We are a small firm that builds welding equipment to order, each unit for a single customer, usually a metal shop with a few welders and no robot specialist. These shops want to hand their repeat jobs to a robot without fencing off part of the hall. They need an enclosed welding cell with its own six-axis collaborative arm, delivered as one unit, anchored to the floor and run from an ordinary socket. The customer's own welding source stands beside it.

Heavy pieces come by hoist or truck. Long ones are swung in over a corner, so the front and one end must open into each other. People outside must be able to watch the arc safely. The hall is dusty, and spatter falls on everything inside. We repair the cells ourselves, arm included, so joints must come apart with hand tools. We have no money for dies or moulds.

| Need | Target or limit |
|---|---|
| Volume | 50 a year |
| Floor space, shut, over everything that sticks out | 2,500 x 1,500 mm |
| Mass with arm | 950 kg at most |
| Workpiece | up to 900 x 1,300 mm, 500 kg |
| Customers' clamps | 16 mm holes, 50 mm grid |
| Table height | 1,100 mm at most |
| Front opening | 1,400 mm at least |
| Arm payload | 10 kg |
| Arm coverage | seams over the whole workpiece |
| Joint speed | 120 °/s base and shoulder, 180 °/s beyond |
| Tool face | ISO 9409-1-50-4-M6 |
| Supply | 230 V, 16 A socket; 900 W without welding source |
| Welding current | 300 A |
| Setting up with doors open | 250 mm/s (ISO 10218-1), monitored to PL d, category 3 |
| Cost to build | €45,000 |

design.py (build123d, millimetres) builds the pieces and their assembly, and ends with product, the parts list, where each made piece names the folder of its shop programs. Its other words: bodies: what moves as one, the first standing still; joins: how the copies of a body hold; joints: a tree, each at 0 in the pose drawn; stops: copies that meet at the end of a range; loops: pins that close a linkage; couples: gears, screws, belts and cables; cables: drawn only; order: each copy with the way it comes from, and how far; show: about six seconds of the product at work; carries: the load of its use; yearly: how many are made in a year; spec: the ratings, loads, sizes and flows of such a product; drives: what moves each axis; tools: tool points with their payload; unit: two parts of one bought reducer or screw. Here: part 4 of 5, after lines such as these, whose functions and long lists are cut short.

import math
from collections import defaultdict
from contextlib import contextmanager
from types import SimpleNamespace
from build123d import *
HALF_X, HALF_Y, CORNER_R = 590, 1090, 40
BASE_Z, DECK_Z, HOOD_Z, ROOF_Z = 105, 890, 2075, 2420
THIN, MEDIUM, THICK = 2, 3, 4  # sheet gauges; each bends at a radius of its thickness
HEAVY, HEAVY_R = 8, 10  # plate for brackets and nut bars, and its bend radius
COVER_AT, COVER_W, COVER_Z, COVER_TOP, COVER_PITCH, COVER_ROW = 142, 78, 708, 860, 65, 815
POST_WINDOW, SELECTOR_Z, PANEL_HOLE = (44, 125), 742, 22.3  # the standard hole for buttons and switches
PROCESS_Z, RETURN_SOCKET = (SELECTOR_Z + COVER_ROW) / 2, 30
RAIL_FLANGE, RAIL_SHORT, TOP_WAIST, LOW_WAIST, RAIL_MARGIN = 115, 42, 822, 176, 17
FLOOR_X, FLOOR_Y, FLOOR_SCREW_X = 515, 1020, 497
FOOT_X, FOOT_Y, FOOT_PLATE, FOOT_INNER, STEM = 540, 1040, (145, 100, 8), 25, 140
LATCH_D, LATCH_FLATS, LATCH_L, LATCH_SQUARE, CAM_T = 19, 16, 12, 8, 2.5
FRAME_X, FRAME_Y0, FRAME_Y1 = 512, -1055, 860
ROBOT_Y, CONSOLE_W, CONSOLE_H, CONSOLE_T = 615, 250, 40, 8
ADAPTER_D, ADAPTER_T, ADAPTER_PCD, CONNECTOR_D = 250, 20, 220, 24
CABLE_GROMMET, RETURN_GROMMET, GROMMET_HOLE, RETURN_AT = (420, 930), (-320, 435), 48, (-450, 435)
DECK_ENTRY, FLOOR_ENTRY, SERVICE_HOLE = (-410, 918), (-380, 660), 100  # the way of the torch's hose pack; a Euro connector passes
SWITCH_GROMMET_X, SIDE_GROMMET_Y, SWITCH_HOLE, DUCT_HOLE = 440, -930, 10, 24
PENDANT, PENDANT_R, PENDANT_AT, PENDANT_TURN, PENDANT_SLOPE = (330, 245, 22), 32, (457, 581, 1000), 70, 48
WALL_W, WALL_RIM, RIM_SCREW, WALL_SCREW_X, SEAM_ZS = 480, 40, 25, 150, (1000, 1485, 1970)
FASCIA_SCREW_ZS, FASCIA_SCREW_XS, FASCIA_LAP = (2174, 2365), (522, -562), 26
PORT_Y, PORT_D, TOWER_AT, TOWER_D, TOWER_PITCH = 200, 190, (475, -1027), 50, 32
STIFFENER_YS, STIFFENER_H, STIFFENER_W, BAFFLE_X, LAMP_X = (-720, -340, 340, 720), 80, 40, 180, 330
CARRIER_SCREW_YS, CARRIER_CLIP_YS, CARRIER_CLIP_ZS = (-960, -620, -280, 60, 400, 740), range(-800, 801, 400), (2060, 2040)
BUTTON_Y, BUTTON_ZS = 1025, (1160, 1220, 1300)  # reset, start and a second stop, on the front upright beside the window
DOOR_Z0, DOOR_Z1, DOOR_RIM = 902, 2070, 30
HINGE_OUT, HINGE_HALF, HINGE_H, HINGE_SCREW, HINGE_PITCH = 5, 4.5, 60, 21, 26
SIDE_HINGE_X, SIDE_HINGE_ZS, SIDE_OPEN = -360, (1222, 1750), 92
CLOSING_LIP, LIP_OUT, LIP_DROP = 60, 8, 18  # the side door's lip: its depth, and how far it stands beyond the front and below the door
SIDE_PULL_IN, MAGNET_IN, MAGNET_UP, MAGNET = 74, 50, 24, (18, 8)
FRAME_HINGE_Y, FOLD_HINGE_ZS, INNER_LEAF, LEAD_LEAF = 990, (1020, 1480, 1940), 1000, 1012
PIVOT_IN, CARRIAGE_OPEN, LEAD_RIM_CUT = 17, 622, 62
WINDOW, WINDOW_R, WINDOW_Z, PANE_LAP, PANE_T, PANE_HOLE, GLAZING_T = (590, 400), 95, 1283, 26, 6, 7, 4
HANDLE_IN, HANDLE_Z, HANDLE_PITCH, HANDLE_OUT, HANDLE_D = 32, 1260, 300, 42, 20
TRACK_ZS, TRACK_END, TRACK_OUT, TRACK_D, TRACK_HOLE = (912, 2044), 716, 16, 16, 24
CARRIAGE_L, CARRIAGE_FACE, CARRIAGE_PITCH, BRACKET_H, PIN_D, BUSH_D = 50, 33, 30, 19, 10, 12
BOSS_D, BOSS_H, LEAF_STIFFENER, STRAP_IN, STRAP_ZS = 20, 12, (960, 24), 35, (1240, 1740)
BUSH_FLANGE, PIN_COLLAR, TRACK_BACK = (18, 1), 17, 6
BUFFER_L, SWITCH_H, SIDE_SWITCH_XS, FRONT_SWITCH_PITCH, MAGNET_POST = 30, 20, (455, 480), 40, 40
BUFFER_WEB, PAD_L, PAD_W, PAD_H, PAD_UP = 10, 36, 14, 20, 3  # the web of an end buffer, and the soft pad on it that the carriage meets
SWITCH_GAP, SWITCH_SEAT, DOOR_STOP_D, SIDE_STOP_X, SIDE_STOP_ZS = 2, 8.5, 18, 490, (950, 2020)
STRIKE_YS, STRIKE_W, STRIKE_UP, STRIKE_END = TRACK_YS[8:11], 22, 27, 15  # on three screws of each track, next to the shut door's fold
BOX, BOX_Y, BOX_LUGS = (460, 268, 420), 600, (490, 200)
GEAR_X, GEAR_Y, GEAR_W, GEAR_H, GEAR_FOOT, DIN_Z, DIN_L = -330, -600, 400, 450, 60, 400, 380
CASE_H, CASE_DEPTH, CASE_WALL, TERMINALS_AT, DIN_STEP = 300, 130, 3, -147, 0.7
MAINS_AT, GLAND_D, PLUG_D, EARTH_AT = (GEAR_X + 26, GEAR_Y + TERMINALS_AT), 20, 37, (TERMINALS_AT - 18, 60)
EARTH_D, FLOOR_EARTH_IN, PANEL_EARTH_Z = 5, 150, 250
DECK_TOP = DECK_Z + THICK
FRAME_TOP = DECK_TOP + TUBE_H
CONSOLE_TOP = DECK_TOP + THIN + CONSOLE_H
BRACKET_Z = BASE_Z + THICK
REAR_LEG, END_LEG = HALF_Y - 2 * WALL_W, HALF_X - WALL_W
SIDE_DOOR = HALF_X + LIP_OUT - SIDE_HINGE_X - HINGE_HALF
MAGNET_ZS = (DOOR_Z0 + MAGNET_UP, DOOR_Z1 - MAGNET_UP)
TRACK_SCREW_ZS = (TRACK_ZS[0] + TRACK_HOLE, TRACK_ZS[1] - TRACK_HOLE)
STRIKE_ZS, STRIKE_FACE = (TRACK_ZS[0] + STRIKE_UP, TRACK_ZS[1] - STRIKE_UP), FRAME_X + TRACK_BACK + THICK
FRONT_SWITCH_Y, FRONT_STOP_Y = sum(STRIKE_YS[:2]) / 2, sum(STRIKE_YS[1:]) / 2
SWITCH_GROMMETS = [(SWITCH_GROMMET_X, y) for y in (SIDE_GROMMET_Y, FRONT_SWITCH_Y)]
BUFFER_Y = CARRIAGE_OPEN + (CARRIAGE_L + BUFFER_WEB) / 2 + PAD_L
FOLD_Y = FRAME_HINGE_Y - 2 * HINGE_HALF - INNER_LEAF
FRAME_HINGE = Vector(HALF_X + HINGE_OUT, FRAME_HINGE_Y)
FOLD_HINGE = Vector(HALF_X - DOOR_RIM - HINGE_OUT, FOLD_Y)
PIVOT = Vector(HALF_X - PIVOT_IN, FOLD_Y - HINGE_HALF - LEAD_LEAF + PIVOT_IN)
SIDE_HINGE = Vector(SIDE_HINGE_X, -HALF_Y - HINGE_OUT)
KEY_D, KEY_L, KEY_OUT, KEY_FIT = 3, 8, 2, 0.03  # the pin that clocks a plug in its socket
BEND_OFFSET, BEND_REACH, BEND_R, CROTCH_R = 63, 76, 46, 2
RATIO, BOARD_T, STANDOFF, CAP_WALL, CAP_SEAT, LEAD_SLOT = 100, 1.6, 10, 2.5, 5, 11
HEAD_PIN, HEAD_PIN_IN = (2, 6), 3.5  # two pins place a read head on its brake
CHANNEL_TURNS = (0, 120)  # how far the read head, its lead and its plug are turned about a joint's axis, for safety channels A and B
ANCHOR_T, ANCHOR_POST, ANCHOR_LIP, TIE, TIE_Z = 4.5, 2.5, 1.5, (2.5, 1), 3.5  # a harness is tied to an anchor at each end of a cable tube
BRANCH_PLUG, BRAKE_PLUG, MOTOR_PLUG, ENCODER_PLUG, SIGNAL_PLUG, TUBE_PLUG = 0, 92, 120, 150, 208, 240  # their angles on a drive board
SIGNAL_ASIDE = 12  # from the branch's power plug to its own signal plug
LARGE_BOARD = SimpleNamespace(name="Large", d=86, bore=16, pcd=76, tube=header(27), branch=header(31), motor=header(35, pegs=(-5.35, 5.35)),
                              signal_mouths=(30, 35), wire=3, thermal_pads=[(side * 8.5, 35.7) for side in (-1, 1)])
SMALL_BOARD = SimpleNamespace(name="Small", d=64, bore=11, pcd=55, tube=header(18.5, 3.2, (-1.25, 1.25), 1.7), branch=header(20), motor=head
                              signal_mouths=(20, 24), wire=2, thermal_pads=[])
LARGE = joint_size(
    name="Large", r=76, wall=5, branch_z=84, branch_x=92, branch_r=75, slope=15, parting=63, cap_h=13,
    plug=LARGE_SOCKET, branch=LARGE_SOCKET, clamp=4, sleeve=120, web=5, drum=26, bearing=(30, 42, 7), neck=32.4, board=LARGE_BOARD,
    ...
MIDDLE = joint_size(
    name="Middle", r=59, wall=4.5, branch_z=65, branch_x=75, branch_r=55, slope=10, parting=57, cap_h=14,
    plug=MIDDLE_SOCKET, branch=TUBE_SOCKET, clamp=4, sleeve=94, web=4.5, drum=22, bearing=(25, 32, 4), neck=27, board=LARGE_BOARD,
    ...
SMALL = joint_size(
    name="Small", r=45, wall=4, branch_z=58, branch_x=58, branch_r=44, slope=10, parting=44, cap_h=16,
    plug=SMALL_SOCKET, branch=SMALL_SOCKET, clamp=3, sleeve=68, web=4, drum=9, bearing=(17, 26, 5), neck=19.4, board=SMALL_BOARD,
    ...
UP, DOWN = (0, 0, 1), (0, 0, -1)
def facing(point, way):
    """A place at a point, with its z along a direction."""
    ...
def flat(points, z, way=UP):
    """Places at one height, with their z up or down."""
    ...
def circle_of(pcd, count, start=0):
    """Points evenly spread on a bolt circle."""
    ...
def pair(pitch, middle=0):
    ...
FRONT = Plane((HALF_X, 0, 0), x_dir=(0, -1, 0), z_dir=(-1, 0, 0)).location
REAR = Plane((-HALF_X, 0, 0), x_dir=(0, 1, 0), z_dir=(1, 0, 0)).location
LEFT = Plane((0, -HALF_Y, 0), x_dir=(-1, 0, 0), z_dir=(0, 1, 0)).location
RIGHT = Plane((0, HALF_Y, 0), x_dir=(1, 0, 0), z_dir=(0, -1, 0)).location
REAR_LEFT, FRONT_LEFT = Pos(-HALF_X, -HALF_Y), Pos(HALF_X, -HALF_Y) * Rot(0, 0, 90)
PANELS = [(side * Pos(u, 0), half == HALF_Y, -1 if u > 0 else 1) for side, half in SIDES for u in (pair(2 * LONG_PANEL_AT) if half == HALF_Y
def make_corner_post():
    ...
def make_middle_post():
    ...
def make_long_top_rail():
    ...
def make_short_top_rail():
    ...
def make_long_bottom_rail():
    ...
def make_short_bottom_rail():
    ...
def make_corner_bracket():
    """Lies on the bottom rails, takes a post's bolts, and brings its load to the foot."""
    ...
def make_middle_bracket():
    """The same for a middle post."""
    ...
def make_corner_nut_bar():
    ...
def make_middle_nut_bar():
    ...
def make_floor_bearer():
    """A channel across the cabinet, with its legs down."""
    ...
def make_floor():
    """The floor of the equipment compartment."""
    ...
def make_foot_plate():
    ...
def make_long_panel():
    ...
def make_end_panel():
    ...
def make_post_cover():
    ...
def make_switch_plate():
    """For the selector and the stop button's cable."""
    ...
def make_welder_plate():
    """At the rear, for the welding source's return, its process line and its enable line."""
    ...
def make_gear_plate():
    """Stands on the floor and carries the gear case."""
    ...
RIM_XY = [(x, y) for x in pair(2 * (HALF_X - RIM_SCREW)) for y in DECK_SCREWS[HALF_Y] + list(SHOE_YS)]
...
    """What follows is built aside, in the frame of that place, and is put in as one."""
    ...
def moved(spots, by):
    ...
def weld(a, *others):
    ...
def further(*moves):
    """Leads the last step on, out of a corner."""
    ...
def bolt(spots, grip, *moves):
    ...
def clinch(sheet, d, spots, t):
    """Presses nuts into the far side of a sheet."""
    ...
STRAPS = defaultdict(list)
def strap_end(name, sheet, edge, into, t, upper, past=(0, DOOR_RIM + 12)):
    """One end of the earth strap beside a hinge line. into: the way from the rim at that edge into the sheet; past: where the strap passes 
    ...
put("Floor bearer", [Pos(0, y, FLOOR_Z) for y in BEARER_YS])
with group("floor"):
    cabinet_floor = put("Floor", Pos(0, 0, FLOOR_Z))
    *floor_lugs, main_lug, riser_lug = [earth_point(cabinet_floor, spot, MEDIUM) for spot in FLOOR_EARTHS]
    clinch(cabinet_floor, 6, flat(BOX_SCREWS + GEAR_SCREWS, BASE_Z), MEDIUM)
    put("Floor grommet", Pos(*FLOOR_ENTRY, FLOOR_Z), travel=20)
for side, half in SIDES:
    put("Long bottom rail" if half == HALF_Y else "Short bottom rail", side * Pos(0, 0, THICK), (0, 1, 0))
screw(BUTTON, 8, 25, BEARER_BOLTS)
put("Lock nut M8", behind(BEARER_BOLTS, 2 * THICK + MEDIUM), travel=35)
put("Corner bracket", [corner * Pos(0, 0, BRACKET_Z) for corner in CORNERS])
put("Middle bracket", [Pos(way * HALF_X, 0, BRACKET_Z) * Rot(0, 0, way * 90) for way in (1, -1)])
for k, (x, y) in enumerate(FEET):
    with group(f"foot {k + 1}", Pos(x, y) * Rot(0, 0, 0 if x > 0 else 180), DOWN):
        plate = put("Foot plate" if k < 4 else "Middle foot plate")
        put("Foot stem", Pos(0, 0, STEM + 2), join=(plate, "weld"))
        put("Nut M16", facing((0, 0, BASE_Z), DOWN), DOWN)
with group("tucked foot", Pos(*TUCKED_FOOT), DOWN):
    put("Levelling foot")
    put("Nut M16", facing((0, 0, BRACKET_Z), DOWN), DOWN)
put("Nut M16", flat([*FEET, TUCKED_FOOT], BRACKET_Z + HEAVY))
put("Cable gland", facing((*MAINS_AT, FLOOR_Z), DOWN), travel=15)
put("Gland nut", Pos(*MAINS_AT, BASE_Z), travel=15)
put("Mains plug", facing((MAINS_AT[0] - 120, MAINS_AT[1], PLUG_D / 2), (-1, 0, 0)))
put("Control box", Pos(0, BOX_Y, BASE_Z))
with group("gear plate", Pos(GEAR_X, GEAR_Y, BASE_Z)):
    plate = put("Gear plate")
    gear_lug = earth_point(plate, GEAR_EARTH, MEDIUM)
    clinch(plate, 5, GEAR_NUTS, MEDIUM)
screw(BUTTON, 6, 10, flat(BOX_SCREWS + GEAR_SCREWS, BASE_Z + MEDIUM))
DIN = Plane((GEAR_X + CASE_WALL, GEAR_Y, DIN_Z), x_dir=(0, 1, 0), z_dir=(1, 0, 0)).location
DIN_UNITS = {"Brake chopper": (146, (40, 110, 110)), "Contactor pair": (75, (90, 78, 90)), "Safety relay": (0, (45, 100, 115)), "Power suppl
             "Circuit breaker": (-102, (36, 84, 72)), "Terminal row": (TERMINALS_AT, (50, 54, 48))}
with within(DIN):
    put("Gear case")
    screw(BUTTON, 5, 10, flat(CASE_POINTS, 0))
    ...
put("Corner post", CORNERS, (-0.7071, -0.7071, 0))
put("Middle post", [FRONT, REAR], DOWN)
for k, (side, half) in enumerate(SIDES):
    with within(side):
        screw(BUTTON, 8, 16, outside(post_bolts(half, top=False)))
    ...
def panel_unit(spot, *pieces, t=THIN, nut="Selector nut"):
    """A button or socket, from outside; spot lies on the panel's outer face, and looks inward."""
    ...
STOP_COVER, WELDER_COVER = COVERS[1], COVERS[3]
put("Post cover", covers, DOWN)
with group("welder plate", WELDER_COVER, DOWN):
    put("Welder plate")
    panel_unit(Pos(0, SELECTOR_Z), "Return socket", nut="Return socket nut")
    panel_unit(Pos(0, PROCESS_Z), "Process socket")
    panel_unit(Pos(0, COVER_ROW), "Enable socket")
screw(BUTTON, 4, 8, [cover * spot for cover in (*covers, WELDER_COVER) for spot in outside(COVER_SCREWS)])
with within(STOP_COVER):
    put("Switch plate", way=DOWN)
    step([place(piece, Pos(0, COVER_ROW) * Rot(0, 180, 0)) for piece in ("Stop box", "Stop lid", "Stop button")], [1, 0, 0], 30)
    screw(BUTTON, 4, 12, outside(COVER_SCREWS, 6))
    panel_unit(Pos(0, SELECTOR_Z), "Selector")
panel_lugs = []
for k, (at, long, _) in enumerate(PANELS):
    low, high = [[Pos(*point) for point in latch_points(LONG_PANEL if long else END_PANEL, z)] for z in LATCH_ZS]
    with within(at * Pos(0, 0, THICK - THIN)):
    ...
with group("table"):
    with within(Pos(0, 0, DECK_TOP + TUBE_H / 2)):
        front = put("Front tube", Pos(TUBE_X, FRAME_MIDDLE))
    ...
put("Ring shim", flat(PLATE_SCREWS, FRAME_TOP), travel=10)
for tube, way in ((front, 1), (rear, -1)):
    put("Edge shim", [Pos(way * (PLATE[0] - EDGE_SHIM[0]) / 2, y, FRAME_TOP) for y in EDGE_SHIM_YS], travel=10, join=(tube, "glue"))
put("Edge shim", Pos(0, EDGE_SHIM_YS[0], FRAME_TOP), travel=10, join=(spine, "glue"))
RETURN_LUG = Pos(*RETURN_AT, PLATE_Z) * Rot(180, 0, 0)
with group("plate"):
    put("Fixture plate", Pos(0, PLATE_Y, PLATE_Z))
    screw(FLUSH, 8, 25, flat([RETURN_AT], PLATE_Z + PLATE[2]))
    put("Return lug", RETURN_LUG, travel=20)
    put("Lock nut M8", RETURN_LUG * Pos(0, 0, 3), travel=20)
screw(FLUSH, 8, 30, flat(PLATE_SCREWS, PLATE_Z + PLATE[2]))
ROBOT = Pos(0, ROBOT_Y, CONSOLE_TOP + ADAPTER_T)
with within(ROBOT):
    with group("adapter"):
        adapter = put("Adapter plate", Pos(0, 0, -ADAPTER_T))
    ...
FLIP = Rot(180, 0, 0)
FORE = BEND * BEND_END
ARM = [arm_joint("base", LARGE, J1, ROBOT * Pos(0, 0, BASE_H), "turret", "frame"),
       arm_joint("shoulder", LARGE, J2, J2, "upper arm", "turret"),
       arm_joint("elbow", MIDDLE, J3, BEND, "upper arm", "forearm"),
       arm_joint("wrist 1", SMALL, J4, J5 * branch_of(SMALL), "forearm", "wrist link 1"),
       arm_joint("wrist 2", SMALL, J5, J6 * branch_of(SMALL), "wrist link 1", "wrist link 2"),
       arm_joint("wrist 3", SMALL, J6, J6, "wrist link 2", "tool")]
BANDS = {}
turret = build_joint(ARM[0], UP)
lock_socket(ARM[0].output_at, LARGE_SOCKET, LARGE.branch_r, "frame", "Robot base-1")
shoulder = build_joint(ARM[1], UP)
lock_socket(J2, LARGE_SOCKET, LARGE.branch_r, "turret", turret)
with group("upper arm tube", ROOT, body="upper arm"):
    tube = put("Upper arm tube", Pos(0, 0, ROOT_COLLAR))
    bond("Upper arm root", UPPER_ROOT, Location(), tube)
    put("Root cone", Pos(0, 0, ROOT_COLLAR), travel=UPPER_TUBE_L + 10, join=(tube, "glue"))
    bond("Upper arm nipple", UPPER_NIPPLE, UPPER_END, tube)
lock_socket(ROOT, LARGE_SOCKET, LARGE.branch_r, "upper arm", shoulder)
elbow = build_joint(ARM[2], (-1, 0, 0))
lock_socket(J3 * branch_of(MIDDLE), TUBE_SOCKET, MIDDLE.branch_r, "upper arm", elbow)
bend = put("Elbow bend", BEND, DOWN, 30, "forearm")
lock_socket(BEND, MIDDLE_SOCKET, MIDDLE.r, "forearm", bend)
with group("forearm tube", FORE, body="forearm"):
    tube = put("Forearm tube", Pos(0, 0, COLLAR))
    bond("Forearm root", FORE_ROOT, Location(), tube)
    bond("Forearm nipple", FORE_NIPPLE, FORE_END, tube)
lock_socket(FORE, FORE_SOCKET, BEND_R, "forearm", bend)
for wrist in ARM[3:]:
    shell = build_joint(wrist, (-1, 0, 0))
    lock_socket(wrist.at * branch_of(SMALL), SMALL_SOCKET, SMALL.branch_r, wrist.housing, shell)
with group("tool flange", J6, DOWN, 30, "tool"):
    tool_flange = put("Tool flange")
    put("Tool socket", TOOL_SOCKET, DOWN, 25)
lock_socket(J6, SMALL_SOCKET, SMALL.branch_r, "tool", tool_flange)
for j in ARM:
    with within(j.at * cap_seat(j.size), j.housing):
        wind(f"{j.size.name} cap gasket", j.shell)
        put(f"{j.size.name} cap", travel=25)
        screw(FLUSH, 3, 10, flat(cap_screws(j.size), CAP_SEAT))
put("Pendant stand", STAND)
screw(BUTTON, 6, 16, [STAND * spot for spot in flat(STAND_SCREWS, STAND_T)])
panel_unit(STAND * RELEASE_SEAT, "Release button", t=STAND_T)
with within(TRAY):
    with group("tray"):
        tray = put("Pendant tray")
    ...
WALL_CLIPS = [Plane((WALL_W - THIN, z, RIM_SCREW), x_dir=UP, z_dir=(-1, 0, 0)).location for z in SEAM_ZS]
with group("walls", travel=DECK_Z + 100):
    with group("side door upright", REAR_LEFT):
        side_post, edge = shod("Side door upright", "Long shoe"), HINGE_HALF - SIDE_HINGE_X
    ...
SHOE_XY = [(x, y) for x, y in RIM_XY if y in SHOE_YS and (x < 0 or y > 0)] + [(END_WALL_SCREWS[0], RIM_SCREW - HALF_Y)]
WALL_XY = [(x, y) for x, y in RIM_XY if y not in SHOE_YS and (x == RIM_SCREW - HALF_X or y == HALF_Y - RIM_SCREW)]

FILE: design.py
for points, t in ((WALL_XY, THIN), (SHOE_XY, THICK)):
    for x, y in points:
        screw(BUTTON, 6, 16, flat([(x, y)], DECK_TOP + t))
        further((0, 0, 400), (-0.1 * x, -0.1 * y, 0))
screw(BUTTON, 6, 12, flat([xy for xy in RIM_XY if xy not in SHOE_XY + WALL_XY], DECK_TOP))

# Hood; the stiffeners and the two fascias over the doors are spot welded to the roof
CARRIER = Plane((FRAME_X - THICK, 0, 0), x_dir=(0, 1, 0), z_dir=(1, 0, 0)).location
FASCIA_SCREWS = [[facing((x, way * HALF_Y, z), (0, way, 0)) for way in (-1, 1) for z in FASCIA_SCREW_ZS] for x in FASCIA_SCREW_XS]
# A row of clips for the cable of each upper switch
CARRIER_CLIPS = [[Pos(y, z) * FLIP for y in CARRIER_CLIP_YS if y > start] for z, start in zip(CARRIER_CLIP_ZS, (FRAME_Y0, FRONT_SWITCH_Y))]
with group("hood", travel=120):
    roof = put("Roof", Pos(0, 0, ROOF_Z) * FLIP)
    stiffener_places = [Pos(0, y, ROOF_Z - THIN) for y in STIFFENER_YS]
    stiffeners = []
    for k, at in enumerate(stiffener_places):
        with group(f"stiffener {k + 1}", at, DOWN, 120):
            stiffeners.append(put("Roof stiffener"))
            if k in (1, 2):
                clinch(stiffeners[-1], 4, STIFFENER_SCREWS, THIN)
    long_fascias = []
    for piece, side, way, spots, row in zip(("Front fascia", "Rear fascia"), (FRONT, REAR), (1, -1), FASCIA_SCREWS, ([], ROOF_SCREWS[0])):
        with group(piece.lower(), way=(way, 0, 0), travel=120):
            long_fascias.append(put(piece, side))
            clinch(long_fascias[-1], 6, spots + flat(row, ROOF_Z), 2 * THIN)
    left_fascia = put("Left fascia", LEFT, DOWN)
    with group("right fascia", way=(0, 1, 0), travel=60):
        clinch(put("Right fascia", RIGHT), 6, flat(ROOF_SCREWS[1], ROOF_Z), 2 * THIN)
    weld(roof, *stiffeners, long_fascias[0], left_fascia)
    weld(put("Hood shoe", REAR_LEFT * Pos(0, 0, HOOD_Z + THIN + THICK / 2), (0.7071, 0.7071, 0), 90), long_fascias[1], left_fascia)
    screw(BUTTON, 6, 10, sum(FASCIA_SCREWS, []) + flat(sum(ROOF_SCREWS, []), ROOF_Z))
    put("Hood grommet", [at * STIFFENER_DUCT * Pos(0, 0, -THIN) for at in stiffener_places], travel=20)
    put("Port collar", [Pos(0, y, ROOF_Z) for y in pair(2 * PORT_Y)], join=(roof, "glue"))
    under = ROOF_Z - THIN - STIFFENER_H
    put("Port baffle", Pos(0, 0, under - THIN), DOWN)
    put("Lamp", Pos(LAMP_X, 0, under), DOWN)
    screw(BUTTON, 4, 8, [at * spot for at in stiffener_places[1:3] for spot in moved(STIFFENER_SCREWS, THIN)])
    with within(Pos(*TOWER_AT, ROOF_Z)):
        tiers = [TOWER_BASE + k * (TOWER_RING + TOWER_LENS) for k in range(4)]
        lamps = [place(f"Tower {colour} lamp", Pos(0, 0, z + TOWER_RING)) for colour, z in zip(("blue", "green", "white", "red"), tiers)]
        step([place("Tower base", Location()), *[place("Tower ring", Pos(0, 0, z)) for z in tiers], *lamps,
              place("Tower sounder", Pos(0, 0, tiers[-1] + TOWER_RING + TOWER_LENS))], list(UP), 30)
        screw(BUTTON, 4, 12, flat([(x, 0) for x in pair(TOWER_PITCH)], -THIN, DOWN))
    with group("track carrier", CARRIER, DOWN, 60):
        carrier = put("Track carrier")
        clinch(carrier, 6, CARRIER_SCREWS, THICK)
        put("Cable clip", sum(CARRIER_CLIPS, []), travel=10, join=(carrier, "glue"))
        put("Small grommet", Pos(FRONT_SWITCH_Y, TRACK_SCREW_ZS[1]), travel=20)
    screw(BUTTON, 6, 10, flat([(HALF_X - RIM_SCREW, y) for y in CARRIER_SCREW_YS], HOOD_Z, DOWN))
for points, t in ((WALL_XY, THIN), (SHOE_XY, THICK)):
    for x, y in points:
        hood_shoe = THICK if y < REAR_LEG - HALF_Y else 0
        bolt(flat([(x, y)], HOOD_Z - t, DOWN), t + THIN + hood_shoe, (-0.3 * x, -0.3 * y, 0), (0, 0, -160))

# Whoever resets and starts the cell stands at the inner leaf's window, with a stop under his hand
BUTTONS = [FRONT * Pos(-BUTTON_Y, z) for z in BUTTON_ZS]
for spot, pieces in zip(BUTTONS, (["Reset button"], ["Start button"], ["Second stop", "Second stop button"])):
    panel_unit(spot, *pieces, t=MEDIUM)

# Tracks
TRACKS, strikes = [Pos(FRAME_X, 0, TRACK_ZS[0]), Pos(FRAME_X, 0, TRACK_ZS[1]) * FLIP], []
for at, way, piece in zip(TRACKS, (1, -1), ("Lower track", "Upper track")):
    with within(at):
        put(piece, way=(1, 0, 0), travel=30)
        screw(FLUSH, 6, 20 if way > 0 else 16, track_seats(way, FLUSH_YS))
        strikes.append(put("Door strike", Plane((TRACK_BACK + THICK / 2, 0, STRIKE_UP), x_dir=(0, way, 0), z_dir=(way, 0, 0)).location, (0, 0, way), 30))
        screw(BUTTON, 6, 25 if way > 0 else 20, track_seats(way, STRIKE_YS, TRACK_BACK + THICK))
        step([place("Buffer", Pos(0, way * BUFFER_Y)), place("Buffer pad", Pos(0, way * (BUFFER_Y - (BUFFER_WEB + PAD_L) / 2)))], [1, 0, 0], 30)
        screw(BUTTON, 6, 40 if way > 0 else 35, track_seats(way, [BUFFER_Y], 24))


# Doors: each is drawn shut, and swung about its hinges
def swung(about, angle):
    return Pos(about) * Rot(0, 0, angle) * Pos(-about)


def heading(v):
    return math.degrees(math.atan2(v.Y, v.X))


PIVOT_OPEN = Vector(PIVOT.X, CARRIAGE_OPEN)
inner_span, lead_span, gap = (FOLD_HINGE - FRAME_HINGE).length, (PIVOT - FOLD_HINGE).length, (PIVOT_OPEN - FRAME_HINGE).length
spread = math.degrees(math.acos((inner_span ** 2 + gap ** 2 - lead_span ** 2) / (2 * inner_span * gap)))
INNER_OPEN = heading(PIVOT_OPEN - FRAME_HINGE) + spread - heading(FOLD_HINGE - FRAME_HINGE)
INNER_POSE = swung(FRAME_HINGE, INNER_OPEN)
FOLD_OPEN = (INNER_POSE * Pos(FOLD_HINGE)).position
FOLD_ANGLE = (heading(PIVOT - FOLD_HINGE) + INNER_OPEN - heading(PIVOT_OPEN - FOLD_OPEN)) % 360
LEAD_POSE = INNER_POSE * swung(FOLD_HINGE, -FOLD_ANGLE)
SIDE_POSE = swung(SIDE_HINGE, -SIDE_OPEN)
INNER = INNER_POSE * FRONT * Pos(-INNER_MIDDLE, 0)
LEAD = LEAD_POSE * FRONT * Pos(HINGE_HALF + LEAD_LEAF / 2 - FOLD_Y, 0)
SIDE = SIDE_POSE * LEFT * Pos(SIDE_DOOR / 2 - HALF_X - LIP_OUT, 0)
BESIDE_FOLD = (8, DOOR_RIM + HINGE_OUT - 1)


def clinch_rim(door, x, points):
    clinch(door, 5, in_side_rim(x, points), THIN)


def glaze(leaf):
    put("Window stud", flat(PANE_STUDS, 0), DOWN, 20, join=(leaf, "press"))
    put("Window gasket", Pos(0, 0, THIN))
    put("Window pane", Pos(0, 0, THIN + GLAZING_T))
    put("Window frame", Pos(0, 0, THIN + GLAZING_T + PANE_T))
    put("Lock nut M4", flat(PANE_STUDS, 2 * THIN + GLAZING_T + PANE_T), travel=10)


def magnets(door, spots, post=0):
    """The switches' actuators are screwed onto studs or posts with thread locker, so that they can't be taken off by hand."""
    put("Magnet stud", moved(spots, -THIN), DOWN, 10, join=(door, "press"))
    if post:
        put("Magnet post", [spot * FLIP for spot in moved(spots, post)], DOWN, 10)
    put("Door magnet", moved(spots, post), travel=10)


SEALS = {}


def hang(axis, turn, heights, wing, leaf, fixed, holder):
    """Screws hinges to their holder by their fixed half, seals the slot between them, and gives the other half's screws. wing and leaf: (pose, body)."""
    halves = {side: [pose * Pos(axis.X, axis.Y, z) * Rot(0, 0, turn) for z in heights] for side, (pose, _) in ((1, wing), (-1, leaf))}
    for a, b in zip(halves[1], halves[-1]):
        step([place("Hinge wing", a, wing[1]), place("Hinge leaf", b, leaf[1])], pointing(a if fixed > 0 else b, (0, -fixed, 0)), 20)
    spots = {side: [at * spot for at in halves[side] for spot in hinge_screws(side)] for side in halves}
    pose, body = wing if fixed > 0 else leaf
    screw(FLUSH, 5, 10, spots[fixed], body)
    ends = [DOOR_Z0, *[z for middle in heights for z in pair(HINGE_H, middle)], DOOR_Z1]
    for low, high in zip(ends[::2], ends[1::2]):
        name = f"Door seal {high - low:g}"
        SEALS[name] = high - low
        put(name, pose * Pos(axis.X, axis.Y, (low + high) / 2) * Rot(0, 0, turn) * Rot(90 - 90 * fixed, 0, 0), (0, -1, 0), 15, body, (holder, "glue"))
    return spots[-fixed]


front_switches = [Plane((STRIKE_FACE, FRONT_SWITCH_Y, z), x_dir=(0, 1, 0), z_dir=(1, 0, 0)).location for z in STRIKE_ZS]
put("Front door switch", front_switches, travel=20)
screw(CAP, 4, 12, [at * spot for at in front_switches for spot in flat([(x, 0) for x in pair(FRONT_SWITCH_PITCH)], SWITCH_SEAT)])
free = hang(FRAME_HINGE, 180, FOLD_HINGE_ZS, (INNER_POSE, "inner leaf"), (Location(), "frame"), -1, front_post)
with group("inner leaf", INNER, (1, 0, 0), 40, "inner leaf"):
    leaf = inner_leaf = put("Inner leaf")
    weld(leaf, *put("Leaf stiffener", [Pos(0, z, THIN) * Rot(90, 0, 0) for z in FOLD_HINGE_ZS[::2]], (0, 1, 0), 40))
    strap_end("frame", leaf, -INNER_LEAF / 2, 1, THIN, upper=False)
    strap_end("fold", leaf, INNER_LEAF / 2, -1, THIN, upper=True, past=BESIDE_FOLD)
    clinch_rim(leaf, -INNER_LEAF / 2, hinge_holes(FOLD_HINGE_ZS))
    clinch_rim(leaf, INNER_LEAF / 2, hinge_holes(FOLD_HINGE_ZS, FOLD_DEPTH))
    glaze(leaf)
    magnets(leaf, FRONT_MAGNETS, MAGNET_POST)
    put("Stop stud", moved(FRONT_STOPS, -THIN), DOWN, 15, join=(leaf, "press"))
    front_stops = put("Front door stop", FRONT_STOPS, travel=15)
screw(FLUSH, 5, 10, free, "inner leaf")

with group("leading leaf", way=(0, -1, 0), travel=CARRIAGE_OPEN - FRAME_Y0 + 100):
    with within(LEAD, "leading leaf"):
        leaf = put("Leading leaf")
        bosses = put("Pivot boss", PIVOT_SEATS, travel=10, join=(leaf, "weld"))
        weld(put("Pivot gusset", GUSSET_SEAT, (0, 1, 0), 40), leaf, bosses[1])
        strap_end("fold", leaf, -LEAD_LEAF / 2, 1, THIN, upper=False, past=BESIDE_FOLD)
        clinch_rim(leaf, -LEAD_LEAF / 2, hinge_holes(FOLD_HINGE_ZS, FOLD_DEPTH))
        glaze(leaf)
        put("Bow handle", [Pos(u, HANDLE_Z) for u in pair(LEAD_LEAF - 2 * HANDLE_IN)], DOWN)
        screw(BUTTON, 6, 12, flat(HANDLE_SCREWS, THIN))
        for boss, seat in zip(bosses, PIVOT_SEATS):
            put("Pivot bush", seat * Pos(0, 0, BOSS_H), travel=15, join=(boss, "press"))
    # The screws of the brackets and pins go in with thread locker
    for at, way, level, lift in zip(TRACKS, (1, -1), ("Lower", "Upper"), (20, 17)):
        with group(f"{level.lower()} carriage", at * Pos(0, way * CARRIAGE_OPEN), travel=lift, body="carriages"):
            put("Carriage")
            put("Pivot bracket", way=(1, 0, 0))
            screw(BUTTON, 5, 10, moved(CARRIAGE_SCREWS, THICK))
            put(f"{level} pivot pin", Pos(PIVOT_OUT, 0, BRACKET_H - THICK), DOWN)
            screw(BUTTON, 6, 12, flat([(PIVOT_OUT, 0)], BRACKET_H))
free = hang(FOLD_HINGE, 0, FOLD_HINGE_ZS, (INNER_POSE, "inner leaf"), (LEAD_POSE, "leading leaf"), 1, inner_leaf)
screw(FLUSH, 5, 10, free, "leading leaf")
side_switches = [Plane((0, FRAME_Y0, z), x_dir=(1, 0, 0), z_dir=(0, -1, 0)).location for z in MAGNET_ZS]
put("Side door switch", side_switches, travel=20)
screw(CAP, 4, 16, [at * spot for at in side_switches for spot in flat([(x, 0) for x in SIDE_SWITCH_XS], SWITCH_SEAT)])
side_stops = put("Side door stop", [facing((SIDE_STOP_X, FRAME_Y0, z), (0, -1, 0)) for z in SIDE_STOP_ZS], travel=15)
free = hang(SIDE_HINGE, 90, SIDE_HINGE_ZS, (Location(), "frame"), (SIDE_POSE, "side door"), 1, side_post)
with group("side door", SIDE, (-1, 0, 0), 40, "side door"):
    door = put("Side door")
    strap_end("side", door, SIDE_DOOR / 2, -1, THIN, upper=False)
    clinch_rim(door, SIDE_DOOR / 2, hinge_holes(SIDE_HINGE_ZS))
    put("Recessed pull", Pos(SIDE_PULL_IN - SIDE_DOOR / 2, DOOR_MIDDLE) * Rot(0, 0, 90), DOWN, join=(door, "snap"))
    magnets(door, SIDE_MAGNETS)
screw(FLUSH, 5, 10, free, "side door")


# ---------------------------------------------------------------- wiring

CABLES = []


def rounded(body, corners, radius):
    """The points and directions of a cable that follows straight legs and bends at a radius between them."""
    corners = [Vector(c) for c in corners]
    legs = [(b - a).normalized() for a, b in zip(corners, corners[1:])]
    way = [(body, corners[0], legs[0])]
    for corner, before, after in zip(corners[1:], legs, legs[1:]):
        back = radius * math.tan(math.radians(before.get_angle(after) / 2))
        way += [(body, corner - before * back, before), (body, corner + after * back, after)]
    return way + [(body, corners[-1], legs[-1])]


def cable(d, colour, way):
    CABLES.append({"d": d, "finish": f"{colour} plastic", "through": [[body, xyz(at, 2), xyz(to, 4)] for body, at, to in way]})


def lead(d, colour, *corners, body="frame", bend=4):
    cable(d, colour, rounded(body, corners, bend * d))


def in_plane(at, points, across=0):
    """Points (x, z) of a place's upright plane, in the cell's frame."""
    return [(at * Pos(x, across, z)).position for x, z in points]


def side_gap(s):
    """The middle of the gap between a joint's motor and its housing."""
    return (s.sleeve / 2 + s.r - s.wall) / 2


def plug_height(s, rows=1):
    """Where the wires leave a plug with one or two rows of contacts."""
    return s.board_z + BOARD_T + 0.7 + 1.5 * rows


# A harness is the five-core signal cable, 0 V and 48 V, which lie in a triangle. Each stretch of it is the way of these three. Two wires of one pole are drawn as one
STRANDS, HARNESS_BEND = ("grey", "black", "red"), 3.3


def strands(d):
    """Where the three lie across their way; the signal cable is toward x."""
    return circle_of(1.2 * d, 3)


def passing(d, body, at):
    """Through a place, along its z."""
    return [[(body, (at * Pos(u, v)).position, at.z_axis.direction)] for u, v in strands(d)]


def joined(*stretches):
    return [sum(ways, []) for ways in zip(*stretches)]


def twisted(d, body, start, end):
    """Along the straight between two places, wound from the x of one to that of the other."""
    angle = start.x_axis.direction.get_signed_angle(end.x_axis.direction, start.z_axis.direction)
    length = (end.position - start.position).length
    return joined(*[passing(d, body, start * Pos(0, 0, length * k / 5) * Rot(0, 0, angle * k / 3)) for k in (1, 2, 3)])


def through_tube(j):
    """From a board's two inner plugs in a slack loop to the upper anchor, and down the joint's axis to the lower one. Only the length between the anchors twists."""
    # A whole turn shortens that length by 0.3 to 0.5; it is tied with 2 to spare, and drawn straight
    s, d, down = j.size, j.size.board.wire, -j.at.z_axis.direction
    upper = j.at * Pos(0, 0, s.board_z + BOARD_T + TIE_Z) * Rot(0, 0, TUBE_PLUG) * FLIP
    lower = j.output_at * Pos(0, 0, -s.web - TIE_Z) * FLIP
    mouths = [j.at * Rot(0, 0, SIGNAL_PLUG) * Pos(s.board.signal_mouths[0], 0, plug_height(s))]
    mouths += [j.at * Rot(0, 0, TUBE_PLUG) * Pos(s.board.tube.mouth, -v, plug_height(s, 1 if s is SMALL else 2)) for _, v in strands(d)[1:]]
    loops = []
    for mouth, (u, v) in zip(mouths, strands(d)):
        start, tie = mouth.position, (upper * Pos(u, v)).position
        inward = (tie - start - down * (tie - start).dot(down)).normalized()
        crest = tie - (inward + down) * HARNESS_BEND * d
        chord = (crest - start).normalized()
        loops.append([(j.housing, start, inward), (j.housing, (start + crest) / 2, chord * 2 * chord.dot(inward) - inward), (j.housing, crest, inward)])
    return joined(loops, passing(d, j.housing, upper), twisted(d, j.housing, upper, lower), passing(d, j.output, lower))


def round_corner(j, down, out):
    """On from a joint's lower anchor, and round toward the x of its output."""
    d = j.size.board.wire
    return [rounded(j.output, in_plane(j.output_at, [(u, 0), (u, u - down), (out, u - down)], -v), HARNESS_BEND * d)[1:] for u, v in strands(d)]


def branch_mouth(j):
    return j.at * branch_of(j.size) * FLIP


def up_the_branch(d, j):
    """In at a joint's branch, and up beside the motor to the board's two outer plugs."""
    s, ways = j.size, []
    gap, signal, power = side_gap(s), plug_height(s), plug_height(s, 2)
    for colour, (u, v) in zip(STRANDS, strands(d)):
        corners = in_plane(j.at, [(s.branch_x, s.branch_z + u), (gap + u, s.branch_z + u), (gap + u, power), (s.board.branch.mouth, power)], v)
        if colour == "grey":
            corners[2:] = in_plane(j.at, [(gap - 1, signal), (s.board.signal_mouths[1], signal)], SIGNAL_ASIDE)
        ways.append(rounded(j.housing, corners, HARNESS_BEND * d)[1:])
    return ways


def backward(stretch):
    signal, *power = [[(body, at, -to) for body, at, to in way[::-1]] for way in stretch]
    return [signal, *power[::-1]]


def harness(d, *stretches):
    for colour, way in zip(STRANDS, joined(*stretches)):
        cable(d, colour, way)


base_joint, shoulder_joint, elbow_joint, *wrists = ARM
thick, thin = LARGE_BOARD.wire, SMALL_BOARD.wire
harness(thick, through_tube(base_joint), passing(thick, "frame", ROBOT * Pos(0, 0, 30) * FLIP))
harness(thick, through_tube(shoulder_joint), up_the_branch(thick, base_joint))
harness(thick, backward(up_the_branch(thick, shoulder_joint)), up_the_branch(thick, elbow_joint))
harness(thick, through_tube(elbow_joint), round_corner(elbow_joint, BEND_OFFSET, BEND_REACH), twisted(thick, "forearm", FORE * Rot(0, 0, 180), branch_mouth(wrists[0])),
        up_the_branch(thick, wrists[0]))
for wrist, next_wrist in zip(wrists, wrists[1:]):
    harness(thin, through_tube(wrist), up_the_branch(thin, next_wrist))
harness(thin, through_tube(wrists[-1]), round_corner(wrists[-1], -TOOL_SOCKET.position.Z, SMALL.branch_r - 13))

for j in ARM:
    s = j.size
    gap, coil, rim_r = side_gap(s), s.motor.od / 2 - s.motor.rim - 1, s.board.d / 2 - 2.5
    low, high, signal = lead_slot(s)[1] + 2, plug_height(s, 1 if s is SMALL else 2), plug_height(s)
    for across, colour in ((-3.2, "brown"), (0, "black"), (3.2, "grey")):
        corners = [(coil, low), (gap, low), (gap, high), (s.board.motor.mouth, high)]
        lead(1.5 if s is SMALL else 3, colour, *in_plane(j.at * Rot(0, 0, MOTOR_PLUG), corners, across), body=j.housing, bend=3)
    z = s.brake_z + s.brake.h / 2
    lead(1.5, "blue", *in_plane(j.at * Rot(0, 0, BRAKE_PLUG), [(s.brake.d / 2, z), (gap, z), (gap, signal), (rim_r, signal)]), body=j.housing, bend=3.3)
    z = s.brake_top + 2
    for at in (j.at * Rot(0, 0, turn) for turn in CHANNEL_TURNS):
        lead(1.5, "white", (at * Pos(-s.ring_d / 2 - 4, 9, z)).position,
             *in_plane(at * Rot(0, 0, ENCODER_PLUG), [(gap, z), (gap, signal), (rim_r, signal)]), body=j.housing, bend=3.3)


def terminal(unit, side, across, depth):
    """A terminal in the top (1) or bottom (-1) of a unit on the rail, which is lower from its step on."""
    x, (_, height, full) = DIN_UNITS[unit]
    return (DIN * Pos(x + across, side * height / (2 if depth < DIN_STEP * full else 3), depth)).position


def outlet(d, unit, across, depth):
    """A terminal whose cable goes straight down, out of the gear case."""
    CASE_ENTRIES.append((DIN_UNITS[unit][0] + across, depth, d))
    return terminal(unit, -1, across, depth)


def jumper(d, colour, a, b, z):
    lead(d, colour, a, (a.X, a.Y, z), (b.X, b.Y, z), b)


def relay_outlet(d, k):
    """The k-th terminal of the safety relay, in rows of six."""
    return outlet(d, "Safety relay", 7 * (k % 6) - 17.5, 60 + 20 * (k // 6))


def to_gear(d, colour, end, z, *corners):
    """Drops to a height above the floor of the cabinet, and rises into a terminal."""
    x, y, _ = corners[-1]
    lead(d, colour, *corners, (x, y, z), (x, end.Y, z), (end.X, end.Y, z), end)


def to_relay(d, k, *corners):
    to_gear(d, "grey", relay_outlet(d, k), BRACKET_Z + HEAVY + 4 + 6 * k, *corners)


def to_box(d, k, *corners):
    """Drops to the k-th socket in the side of the control box."""
    x, y, _ = corners[-1]
    z = BASE_Z + BOX[2] - 60 - 40 * k
    lead(d, "black", *corners, (x, y, z), (x, BOX_Y, z), (BOX[0] / 2, BOX_Y, z))


def from_box(d, colour, start, z):
    """From a unit on the rail to the front of the control box."""
    x = start.X + 140
    lead(d, colour, start, (start.X, start.Y, z), (x, start.Y, z), (x, BOX_Y - BOX[1] / 2, z))


def to_arm(d, colour, start, z, lane, x, y):
    """From a unit on the rail, up beside the gear case and along under the deck, into the base connector."""
    riser = (start.X, GEAR_Y + GEAR_W / 2 + 55)
    lead(d, colour, start, (start.X, start.Y, z), (*riser, z), (*riser, lane), (x, ROBOT_Y + y, lane), (x, ROBOT_Y + y, UNDER_ARM))


def through_deck(k, z):
    """The k-th of ten places round the pendant's cord in the front grommet, at a height."""
    x, y = circle_of(26, 10, 72)[k]
    return (CABLE_GROMMET[0] + x, CABLE_GROMMET[1] + y, z)


def down_the_wall(k, *corners):
    """From under the hood, as the k-th of four cables, through the P-clips to the front grommet."""
    x, y, _ = (RIGHT * WALL_CLIPS[0] * CLIP_AXIS).position + Vector(((0, -3.8), (0, 3.8), (2.5, 0), (-2.5, 0))[k])
    low = DECK_TOP + 40 + 8 * k
    return [*corners, (x, y, SEAM_ZS[-1] + 60), (x, y, low), through_deck(k, low)]


def on_from(lug, length=25):
    return (lug * Pos(length, 0)).position


# Earth: from its terminal to the gear plate and the floor; from the floor to each panel, with slack to set it aside, and to the table; a strap to each door
inner, outer = (outlet(3, "Terminal row", EARTH_AT[0] - TERMINALS_AT, depth) for depth in (8, 40))
lead(3, "green", inner, (inner.X, inner.Y, DIN_Z - CASE_H / 2 - 15), on_from(gear_lug), gear_lug.position)
lead(3, "green", outer, (outer.X, outer.Y, main_lug.position.Z), main_lug.position)
for (at, _, way), near, far in zip(PANELS, panel_lugs, floor_lugs):
    lead(3, "green", near.position, on_from(near, 35), (at * Pos(way * 150, LOW_WAIST + 20, 90)).position, on_from(far, 130), far.position)
lead(3, "green", riser_lug.position, on_from(riser_lug), (*DECK_ENTRY, DIN_Z), (*DECK_ENTRY, table_lug.position.Z), on_from(table_lug, 33), table_lug.position)
for (body, corners), (far_body, far_corners) in STRAPS.values():
    cable(3, "grey", rounded(body, corners, 10) + rounded(far_body, far_corners[::-1], 10))

# Mains, 24 V and 48 V
lead(9, "black", (MAINS_AT[0] - 120, MAINS_AT[1], PLUG_D / 2), (*MAINS_AT, PLUG_D / 2), outlet(9, "Terminal row", 0, MAINS_AT[0] - GEAR_X - CASE_WALL))
for depth, colour, low_colour in ((14, "brown", "red"), (26, "blue", "black")):
    jumper(3, colour, terminal("Terminal row", 1, 10, depth), terminal("Circuit breaker", 1, 0, depth), DIN_Z + 70)
    jumper(3, colour, terminal("Circuit breaker", -1, 9, depth), terminal("Power supply", -1, 0, depth), DIN_Z - 85)
    jumper(2, low_colour, terminal("Power supply", 1, 0, depth), terminal("Safety relay", 1, -12, depth), DIN_Z + 80)
from_box(8, "black", outlet(8, "Circuit breaker", -6, 42), BASE_Z + 95)
from_box(5, "grey", outlet(5, "Power supply", 12, 70), BASE_Z + 105)
from_box(5, "grey", relay_outlet(5, 10), BASE_Z + 85)
# The speed monitor's line, five cores: the relay's two outputs for full speed, the monitor's two outputs, and 0 V
from_box(5, "yellow", relay_outlet(5, 12), BASE_Z + 120)
# The contactors' coils, and their mirror contacts
for depth, colour in ((20, "orange"), (35, "grey")):
    jumper(4, colour, terminal("Safety relay", 1, 12, depth), terminal("Contactor pair", 1, -30, depth), DIN_Z + 80)
# The motors' and the brakes' 48 V go in under the first contactor, and come out under the second; 0 V passes them by
MOTOR_POLE, BRAKE_POLE, UNDER_ARM = 30, 15, CONSOLE_TOP + ADAPTER_T - CONNECTOR_DROP
from_box(5, "red", outlet(5, "Contactor pair", -MOTOR_POLE, 45), BASE_Z + 105)
jumper(5, "red", terminal("Contactor pair", -1, MOTOR_POLE, 20), terminal("Brake chopper", -1, 0, 20), DIN_Z - 90)
from_box(5, "black", outlet(5, "Brake chopper", -12, 35), BASE_Z + 105)
to_arm(11, "orange", outlet(11, "Brake chopper", 0, 55), BASE_Z + 98, DECK_Z - 120, -4, 0)
from_box(3, "blue", outlet(3, "Contactor pair", -BRAKE_POLE, 58), BASE_Z + 113)
to_arm(3, "blue", outlet(3, "Contactor pair", BRAKE_POLE, 20), BASE_Z + 120, DECK_Z - 140, 3, 6)
lead(5, "grey", (5, ROBOT_Y, BASE_Z + BOX[2]), (5, ROBOT_Y, UNDER_ARM))


def behind_unit(cover, z, depth=0):
    return (cover * Pos(0, z, 40 + depth)).position


# The welding source: its return, 50 mm2, straight from the plate, its enable line from the safety relay, and its screened process line from the control box
return_start, return_lane = (RETURN_LUG * RETURN_END).position, behind_unit(WELDER_COVER, SELECTOR_Z, 60)
lead(14, "black", return_start, (*RETURN_GROMMET, return_start.Z), (*RETURN_GROMMET, SELECTOR_Z), (return_lane.X, RETURN_GROMMET[1], SELECTOR_Z), return_lane,
     behind_unit(WELDER_COVER, SELECTOR_Z), bend=3.5)
enable, enable_lane, enable_z = relay_outlet(5, 11), behind_unit(WELDER_COVER, COVER_ROW, 30), BASE_Z + 120
lead(5, "grey", enable, (enable.X, enable.Y, enable_z), (enable.X, BOX_Y + 180, enable_z), (enable.X, BOX_Y + 180, COVER_ROW), (enable_lane.X, BOX_Y + 180, COVER_ROW),
     enable_lane, behind_unit(WELDER_COVER, COVER_ROW))
process_lane, process_x = behind_unit(WELDER_COVER, PROCESS_Z, 45), 80 - BOX[0] / 2
lead(8, "grey", (process_x, BOX_Y, BASE_Z + BOX[2]), (process_x, BOX_Y, PROCESS_Z), (process_lane.X, BOX_Y, PROCESS_Z), process_lane, behind_unit(WELDER_COVER, PROCESS_Z))


def in_clips(row, before, after):
    """The ends of a cable's straight run through a row of clips behind the track carrier."""
    return [(CARRIER * clip * Pos(u, 0, 4)).position for clip, u in ((row[0], -before), (row[-1], after))]


# Stop button, selector and door switches
stop_y, side_x, side_y, (low, high) = COVER_AT - HALF_Y, SIDE_SWITCH_XS[0] - 12, FRAME_Y0 - 12, MAGNET_ZS
to_relay(5, 0, (HALF_X + THIN, stop_y, COVER_ROW), (FLOOR_X - 65, stop_y, COVER_ROW))
to_relay(5, 1, (HALF_X + THIN - 40, stop_y, SELECTOR_Z), (FLOOR_X - 55, stop_y, SELECTOR_Z))
to_relay(4, 2, *[(x, FRONT_SWITCH_Y, TRACK_SCREW_ZS[0]) for x in (STRIKE_FACE, SWITCH_GROMMET_X)])
to_relay(4, 3, *down_the_wall(0, *[(x, FRONT_SWITCH_Y, TRACK_SCREW_ZS[1]) for x in (STRIKE_FACE, FRAME_X - 30)], *in_clips(CARRIER_CLIPS[1], 100, 80)))
to_relay(4, 4, *down_the_wall(1, (side_x, side_y, high), (side_x - 30, side_y, high), (side_x - 30, side_y + 60, high), *in_clips(CARRIER_CLIPS[0], 100, 60)))
to_relay(4, 5, (SWITCH_CABLE_X, FRAME_Y0, low), (SWITCH_CABLE_X, FRAME_Y0 + 70, low), (*SWITCH_GROMMETS[0], low))

# Reset, start and the second stop
for k, spot in enumerate(BUTTONS):
    drop, level = behind_unit(spot, 0, 20 + 10 * k), DECK_TOP + 40 + 8 * k
    to_relay(4, 7 + k, behind_unit(spot, 0), drop, (drop.X, drop.Y, level), through_deck(7 + k, level))


def from_release(k, up):
    """One of the release button's three leads, from under the pendant's tray to the front grommet."""
    start, turn = (behind_unit(STAND * RELEASE_SEAT, up, depth) for depth in (0, 28))
    return start, turn, through_deck(4 + k, turn.Z)


# One contact of the release button bridges the brakes' pole of the contactors; the other tells the safety relay, which then keeps them open
for k, side in enumerate((-1, 1)):
    to_gear(3, "blue", outlet(3, "Contactor pair", side * BRAKE_POLE, 32), BASE_Z + 76 + 4 * k, *from_release(k, 4 * side))
to_relay(4, 6, *from_release(2, 0))

# Tower, lamp and pendant
duct, lamp_z, duct_end = ROOF_Z - THIN - STIFFENER_H / 2, ROOF_Z - THIN - STIFFENER_H - 18, HALF_Y - 70
tower_x, lamp_x = TOWER_AT[0], TOWER_AT[0] - 5.5
to_box(5, 0, *down_the_wall(2, (*TOWER_AT, ROOF_Z), (*TOWER_AT, duct), (tower_x, duct_end, duct), (tower_x, duct_end, HOOD_Z + 15)))
to_box(5, 1, *down_the_wall(3, (LAMP_X, STIFFENER_YS[2] - 25, lamp_z), (LAMP_X, STIFFENER_YS[2] + 60, lamp_z), (lamp_x, STIFFENER_YS[3] - 100, duct),
                            (lamp_x, duct_end, duct), (lamp_x, duct_end, HOOD_Z + 15)))
to_box(7, 2, *[(TRAY * Pos(PENDANT[0] / 2 + out, 60, 10)).position for out in (0, 50)], (*CABLE_GROMMET, FRAME_TOP + 40))


def copies(name, piece):
    return [at * piece for at in PLACES[name]]


if __name__ == "__main__":
    assembly = Compound(children=[
        *copies("Floor bearer", make_floor_bearer()),  # Floor bearer
        *copies("Floor", make_floor()),  # Floor

        *copies("Earth stud", make_rod(EARTH_D, 0, 12)),  # Earth stud
        *copies("Earth lug", make_earth_lug()),  # Earth lug
        *copies("Lock nut M5", make_lock_nut(5, 8, 4.7, 6.2)),  # Lock nut M5
        *copies("Clinch nut M6", make_clinch_nut(6, 11, 4)),  # Clinch nut M6
        *copies("Floor grommet", make_grommet(SERVICE_HOLE, MEDIUM)),  # Floor grommet
        *copies("Long bottom rail", make_long_bottom_rail()),  # Long bottom rail
        *copies("Short bottom rail", make_short_bottom_rail()),  # Short bottom rail
        *copies("Button screw M8x25", make_screw(BUTTON, 8, 25)),  # Button screw M8x25
        *copies("Lock nut M8", make_lock_nut(8, 13, 6.8, 9.2)),  # Lock nut M8
        *copies("Corner bracket", make_corner_bracket()),  # Corner bracket
        *copies("Middle bracket", make_middle_bracket()),  # Middle bracket
        *copies("Foot plate", make_foot_plate()),  # Foot plate
        *copies("Foot stem", make_rod(16, -STEM, 0)),  # Foot stem
        *copies("Nut M16", make_nut(16, 24, 14.8)),  # Nut M16
        *copies("Middle foot plate", make_foot_plate()),  # Middle foot plate
        *copies("Levelling foot", make_levelling_foot()),  # Levelling foot
        *copies("Cable gland", make_cable_gland()),  # Cable gland
        *copies("Gland nut", make_nut(GLAND_D, 26, 6)),  # Gland nut
        *copies("Mains plug", make_mains_plug()),  # Mains plug
        *copies("Control box", make_control_box()),  # Control box
        *copies("Gear plate", make_gear_plate()),  # Gear plate
        *copies("Clinch nut M5", make_clinch_nut(5, 8.7, 2)),  # Clinch nut M5
        *copies("Button screw M6x10", make_screw(BUTTON, 6, 10)),  # Button screw M6x10
        *copies("Gear case", make_gear_case()),  # Gear case
        *copies("DIN rail", make_din_rail()),  # DIN rail
        *copies("Brake chopper", make_din_unit(*DIN_UNITS["Brake chopper"][1])),  # Brake chopper
        *copies("Contactor pair", make_din_unit(*DIN_UNITS["Contactor pair"][1])),  # Contactor pair
        *copies("Safety relay", make_din_unit(*DIN_UNITS["Safety relay"][1])),  # Safety relay
        *copies("Power supply", make_din_unit(*DIN_UNITS["Power supply"][1])),  # Power supply
        *copies("Circuit breaker", make_din_unit(*DIN_UNITS["Circuit breaker"][1])),  # Circuit breaker
        *copies("Terminal row", make_din_unit(*DIN_UNITS["Terminal row"][1])),  # Terminal row
        *copies("Gear lid", make_gear_lid()),  # Gear lid
        *copies("Corner post", make_corner_post()),  # Corner post
        *copies("Middle post", make_middle_post()),  # Middle post
        *copies("Button screw M8x16", make_screw(BUTTON, 8, 16)),  # Button screw M8x16
        *copies("Long top rail", make_long_top_rail()),  # Long top rail
        *copies("Corner nut bar", make_corner_nut_bar()),  # Corner nut bar
        *copies("Middle nut bar", make_middle_nut_bar()),  # Middle nut bar
        *copies("Short top rail", make_short_top_rail()),  # Short top rail
        *copies("Post cover", make_post_cover()),  # Post cover
        *copies("Welder plate", make_welder_plate()),  # Welder plate
        *copies("Return socket", make_panel_unit(RETURN_SOCKET)),  # Return socket
        *copies("Return socket nut", make_nut(RETURN_SOCKET, 34, 5)),  # Return socket nut
        *copies("Process socket", make_panel_unit()),  # Process socket
        *copies("Enable socket", make_panel_unit()),  # Enable socket
        *copies("Button screw M4x8", make_screw(BUTTON, 4, 8)),  # Button screw M4x8
        *copies("Switch plate", make_switch_plate()),  # Switch plate
        *copies("Stop box", make_stop_box()),  # Stop box
        *copies("Stop lid", make_stop_lid()),  # Stop lid
        *copies("Stop button", make_stop_button(STOP_BOX[1])),  # Stop button
        *copies("Button screw M4x12", make_screw(BUTTON, 4, 12)),  # Button screw M4x12
        *copies("Selector", make_selector()),  # Selector
        *copies("Selector nut", make_nut(22, 27, 5)),  # Selector nut
        *copies("Long panel", make_long_panel()),  # Long panel
        *copies("Recessed pull", make_recessed_pull()),  # Recessed pull
        *copies("Tab latch", make_latch(tab=True)),  # Tab latch
        *copies("Latch", make_latch(tab=False)),  # Latch
        *copies("Latch insert", make_latch_insert()),  # Latch insert
        *copies("Latch nut", make_nut(LATCH_D, 24, 4)),  # Latch nut
        *copies("Latch cam", make_latch_cam()),  # Latch cam
        *copies("End panel", make_end_panel()),  # End panel
        *copies("Front tube", make_front_tube()),  # Front tube
        *copies("End tube", make_end_tube()),  # End tube
        *copies("Rear tube", make_rear_tube()),  # Rear tube
        *copies("Cross tube", make_cross_tube()),  # Cross tube
        *copies("Spine tube", make_spine_tube()),  # Spine tube
        *copies("Console", make_console()),  # Console
        *copies("Console closer", make_console_closer()),  # Console closer
        *copies("Weld stud", make_weld_stud()),  # Weld stud
        *copies("Rivet nut M8", make_rivet_nut(8)),  # Rivet nut M8
        *copies("Rivet nut M6", make_rivet_nut(6)),  # Rivet nut M6
        *copies("Small grommet", make_grommet(SWITCH_HOLE, THICK)),  # Small grommet
        *copies("Deck", make_deck()),  # Deck
        *copies("Grommet", make_grommet(GROMMET_HOLE, THICK)),  # Grommet
        *copies("Service grommet", make_grommet(SERVICE_HOLE, THICK)),  # Service grommet
        *copies("Hatch cover", make_hatch_cover()),  # Hatch cover
        *copies("Button screw M8x20", make_screw(BUTTON, 8, 20)),  # Button screw M8x20
        *copies("Ring shim", make_ring_shim()),  # Ring shim
        *copies("Edge shim", make_edge_shim()),  # Edge shim
        *copies("Fixture plate", make_fixture_plate()),  # Fixture plate
        *copies("Flush screw M8x25", make_screw(FLUSH, 8, 25)),  # Flush screw M8x25
        *copies("Return lug", make_return_lug()),  # Return lug
        *copies("Flush screw M8x30", make_screw(FLUSH, 8, 30)),  # Flush screw M8x30
        *copies("Adapter plate", make_adapter_plate()),  # Adapter plate
        *copies("Base connector", make_base_connector()),  # Base connector
        *copies("Base pin", make_rod(8, 0, 20)),  # Base pin
        *copies("Robot base", make_robot_base()),  # Robot base
        *copies("Cap screw M8x30", make_screw(CAP, 8, 30)),  # Cap screw M8x30
        *copies("Large housing", make_large_housing()),  # Large housing
        *copies("Large wave generator", make_wave_generator(LARGE)),  # Large wave generator
        *copies("Large reducer output", make_reducer_output(LARGE)),  # Large reducer output
        *copies("Large reducer", make_reducer_housing(LARGE)),  # Large reducer
        *copies("Large rotor shaft", make_large_rotor_shaft()),  # Large rotor shaft
        *copies("Large tube bearing inner", make_bearing_ring(LARGE.tube_bearing, inner=True)),  # Large tube bearing inner
        *copies("Large tube bearing outer", make_bearing_ring(LARGE.tube_bearing, inner=False)),  # Large tube bearing outer
        *copies("Cap screw M4x30", make_screw(CAP, 4, 30)),  # Cap screw M4x30
        *copies("Large rotor", make_rotor(LARGE)),  # Large rotor
        *copies("Large bearing inner", make_bearing_ring(LARGE.bearing, inner=True)),  # Large bearing inner
        *copies("Large bearing outer", make_bearing_ring(LARGE.bearing, inner=False)),  # Large bearing outer
        *copies("Hub key", make_hub_key()),  # Hub key
        *copies("Large wave washer", make_wave_washer(LARGE)),  # Large wave washer
        *copies("Large motor housing", make_large_motor_housing()),  # Large motor housing
        *copies("Large stator", make_stator(LARGE)),  # Large stator
        *copies("Large brake hub", make_brake_hub(LARGE)),  # Large brake hub
        *copies("Large brake", make_brake(LARGE)),  # Large brake
        *copies("Head pin", make_rod(HEAD_PIN[0], 0, HEAD_PIN[1])),  # Head pin
        *copies("Cap screw M4x20", make_screw(CAP, 4, 20)),  # Cap screw M4x20
        *copies("Large motor ring", make_motor_ring(LARGE)),  # Large motor ring
        *copies("Large read head", make_read_head(LARGE)),  # Large read head
        *copies("Cap screw M2x8", make_screw(CAP, 2, 8)),  # Cap screw M2x8
        *copies("Standoff", make_standoff(3, 5.5, STANDOFF)),  # Standoff
        *copies("Thermal pad", make_thermal_pad()),  # Thermal pad
        *copies("Cap screw M5x25", make_screw(CAP, 5, 25)),  # Cap screw M5x25
        *copies("Large output flange", make_large_output_flange()),  # Large output flange
        *copies("Large cable tube", make_large_cable_tube()),  # Large cable tube
        *copies("Key pin", make_rod(KEY_D, 0, KEY_L)),  # Key pin
        *copies("Large seal", make_seal(LARGE)),  # Large seal
        *copies("Cap screw M5x12", make_screw(CAP, 5, 12)),  # Cap screw M5x12
        *copies("Large output ring", make_output_ring(LARGE)),  # Large output ring
        *copies("Large drive board", make_large_drive_board()),  # Large drive board
        *copies("Button screw M3x6", make_screw(BUTTON, 3, 6)),  # Button screw M3x6
        *copies("Large board anchor", make_large_board_anchor()),  # Large board anchor
        *copies("Button screw M3x10", make_screw(BUTTON, 3, 10)),  # Button screw M3x10
        *copies("Cable tie 3", make_cable_tie(LARGE_BOARD.wire)),  # Cable tie 3
        *copies("Large flange anchor", make_large_flange_anchor()),  # Large flange anchor
        *copies("Button screw M3x8", make_screw(BUTTON, 3, 8)),  # Button screw M3x8
        *copies("Large cap gasket", make_cap_gasket(LARGE)),  # Large cap gasket
        *copies("Large cap", make_large_cap()),  # Large cap
        *copies("Flush screw M3x10", make_screw(FLUSH, 3, 10)),  # Flush screw M3x10
        *copies("Flush screw M5x16", make_screw(FLUSH, 5, 16)),  # Flush screw M5x16
        *copies("Band 150", make_band(*BANDS["Band 150"])),  # Band 150
        *copies("Upper arm root", make_upper_arm_root()),  # Upper arm root
        *copies("Upper arm tube", make_upper_arm_tube()),  # Upper arm tube
        *copies("Root cone", make_root_cone()),  # Root cone
        *copies("Upper arm nipple", make_upper_arm_nipple()),  # Upper arm nipple
        *copies("Middle housing", make_middle_housing()),  # Middle housing
        *copies("Middle wave generator", make_wave_generator(MIDDLE)),  # Middle wave generator
        *copies("Middle reducer output", make_reducer_output(MIDDLE)),  # Middle reducer output
        *copies("Middle reducer", make_reducer_housing(MIDDLE)),  # Middle reducer
        *copies("Middle rotor shaft", make_middle_rotor_shaft()),  # Middle rotor shaft
        *copies("Middle tube bearing inner", make_bearing_ring(MIDDLE.tube_bearing, inner=True)),  # Middle tube bearing inner
        *copies("Middle tube bearing outer", make_bearing_ring(MIDDLE.tube_bearing, inner=False)),  # Middle tube bearing outer
        *copies("Cap screw M3x16", make_screw(CAP, 3, 16)),  # Cap screw M3x16
        *copies("Middle rotor", make_rotor(MIDDLE)),  # Middle rotor
        *copies("Middle bearing inner", make_bearing_ring(MIDDLE.bearing, inner=True)),  # Middle bearing inner
        *copies("Middle bearing outer", make_bearing_ring(MIDDLE.bearing, inner=False)),  # Middle bearing outer
        *copies("Middle wave washer", make_wave_washer(MIDDLE)),  # Middle wave washer
        *copies("Middle motor housing", make_middle_motor_housing()),  # Middle motor housing
        *copies("Middle stator", make_stator(MIDDLE)),  # Middle stator
        *copies("Middle brake hub", make_brake_hub(MIDDLE)),  # Middle brake hub
        *copies("Middle brake", make_brake(MIDDLE)),  # Middle brake
        *copies("Cap screw M3x25", make_screw(CAP, 3, 25)),  # Cap screw M3x25
        *copies("Middle motor ring", make_motor_ring(MIDDLE)),  # Middle motor ring
        *copies("Middle read head", make_read_head(MIDDLE)),  # Middle read head
        *copies("Middle output flange", make_middle_output_flange()),  # Middle output flange
        *copies("Middle cable tube", make_middle_cable_tube()),  # Middle cable tube
        *copies("Middle seal", make_seal(MIDDLE)),  # Middle seal
        *copies("Cap screw M4x10", make_screw(CAP, 4, 10)),  # Cap screw M4x10
        *copies("Middle output ring", make_output_ring(MIDDLE)),  # Middle output ring
        *copies("Middle flange anchor", make_middle_flange_anchor()),  # Middle flange anchor
        *copies("Middle cap gasket", make_cap_gasket(MIDDLE)),  # Middle cap gasket
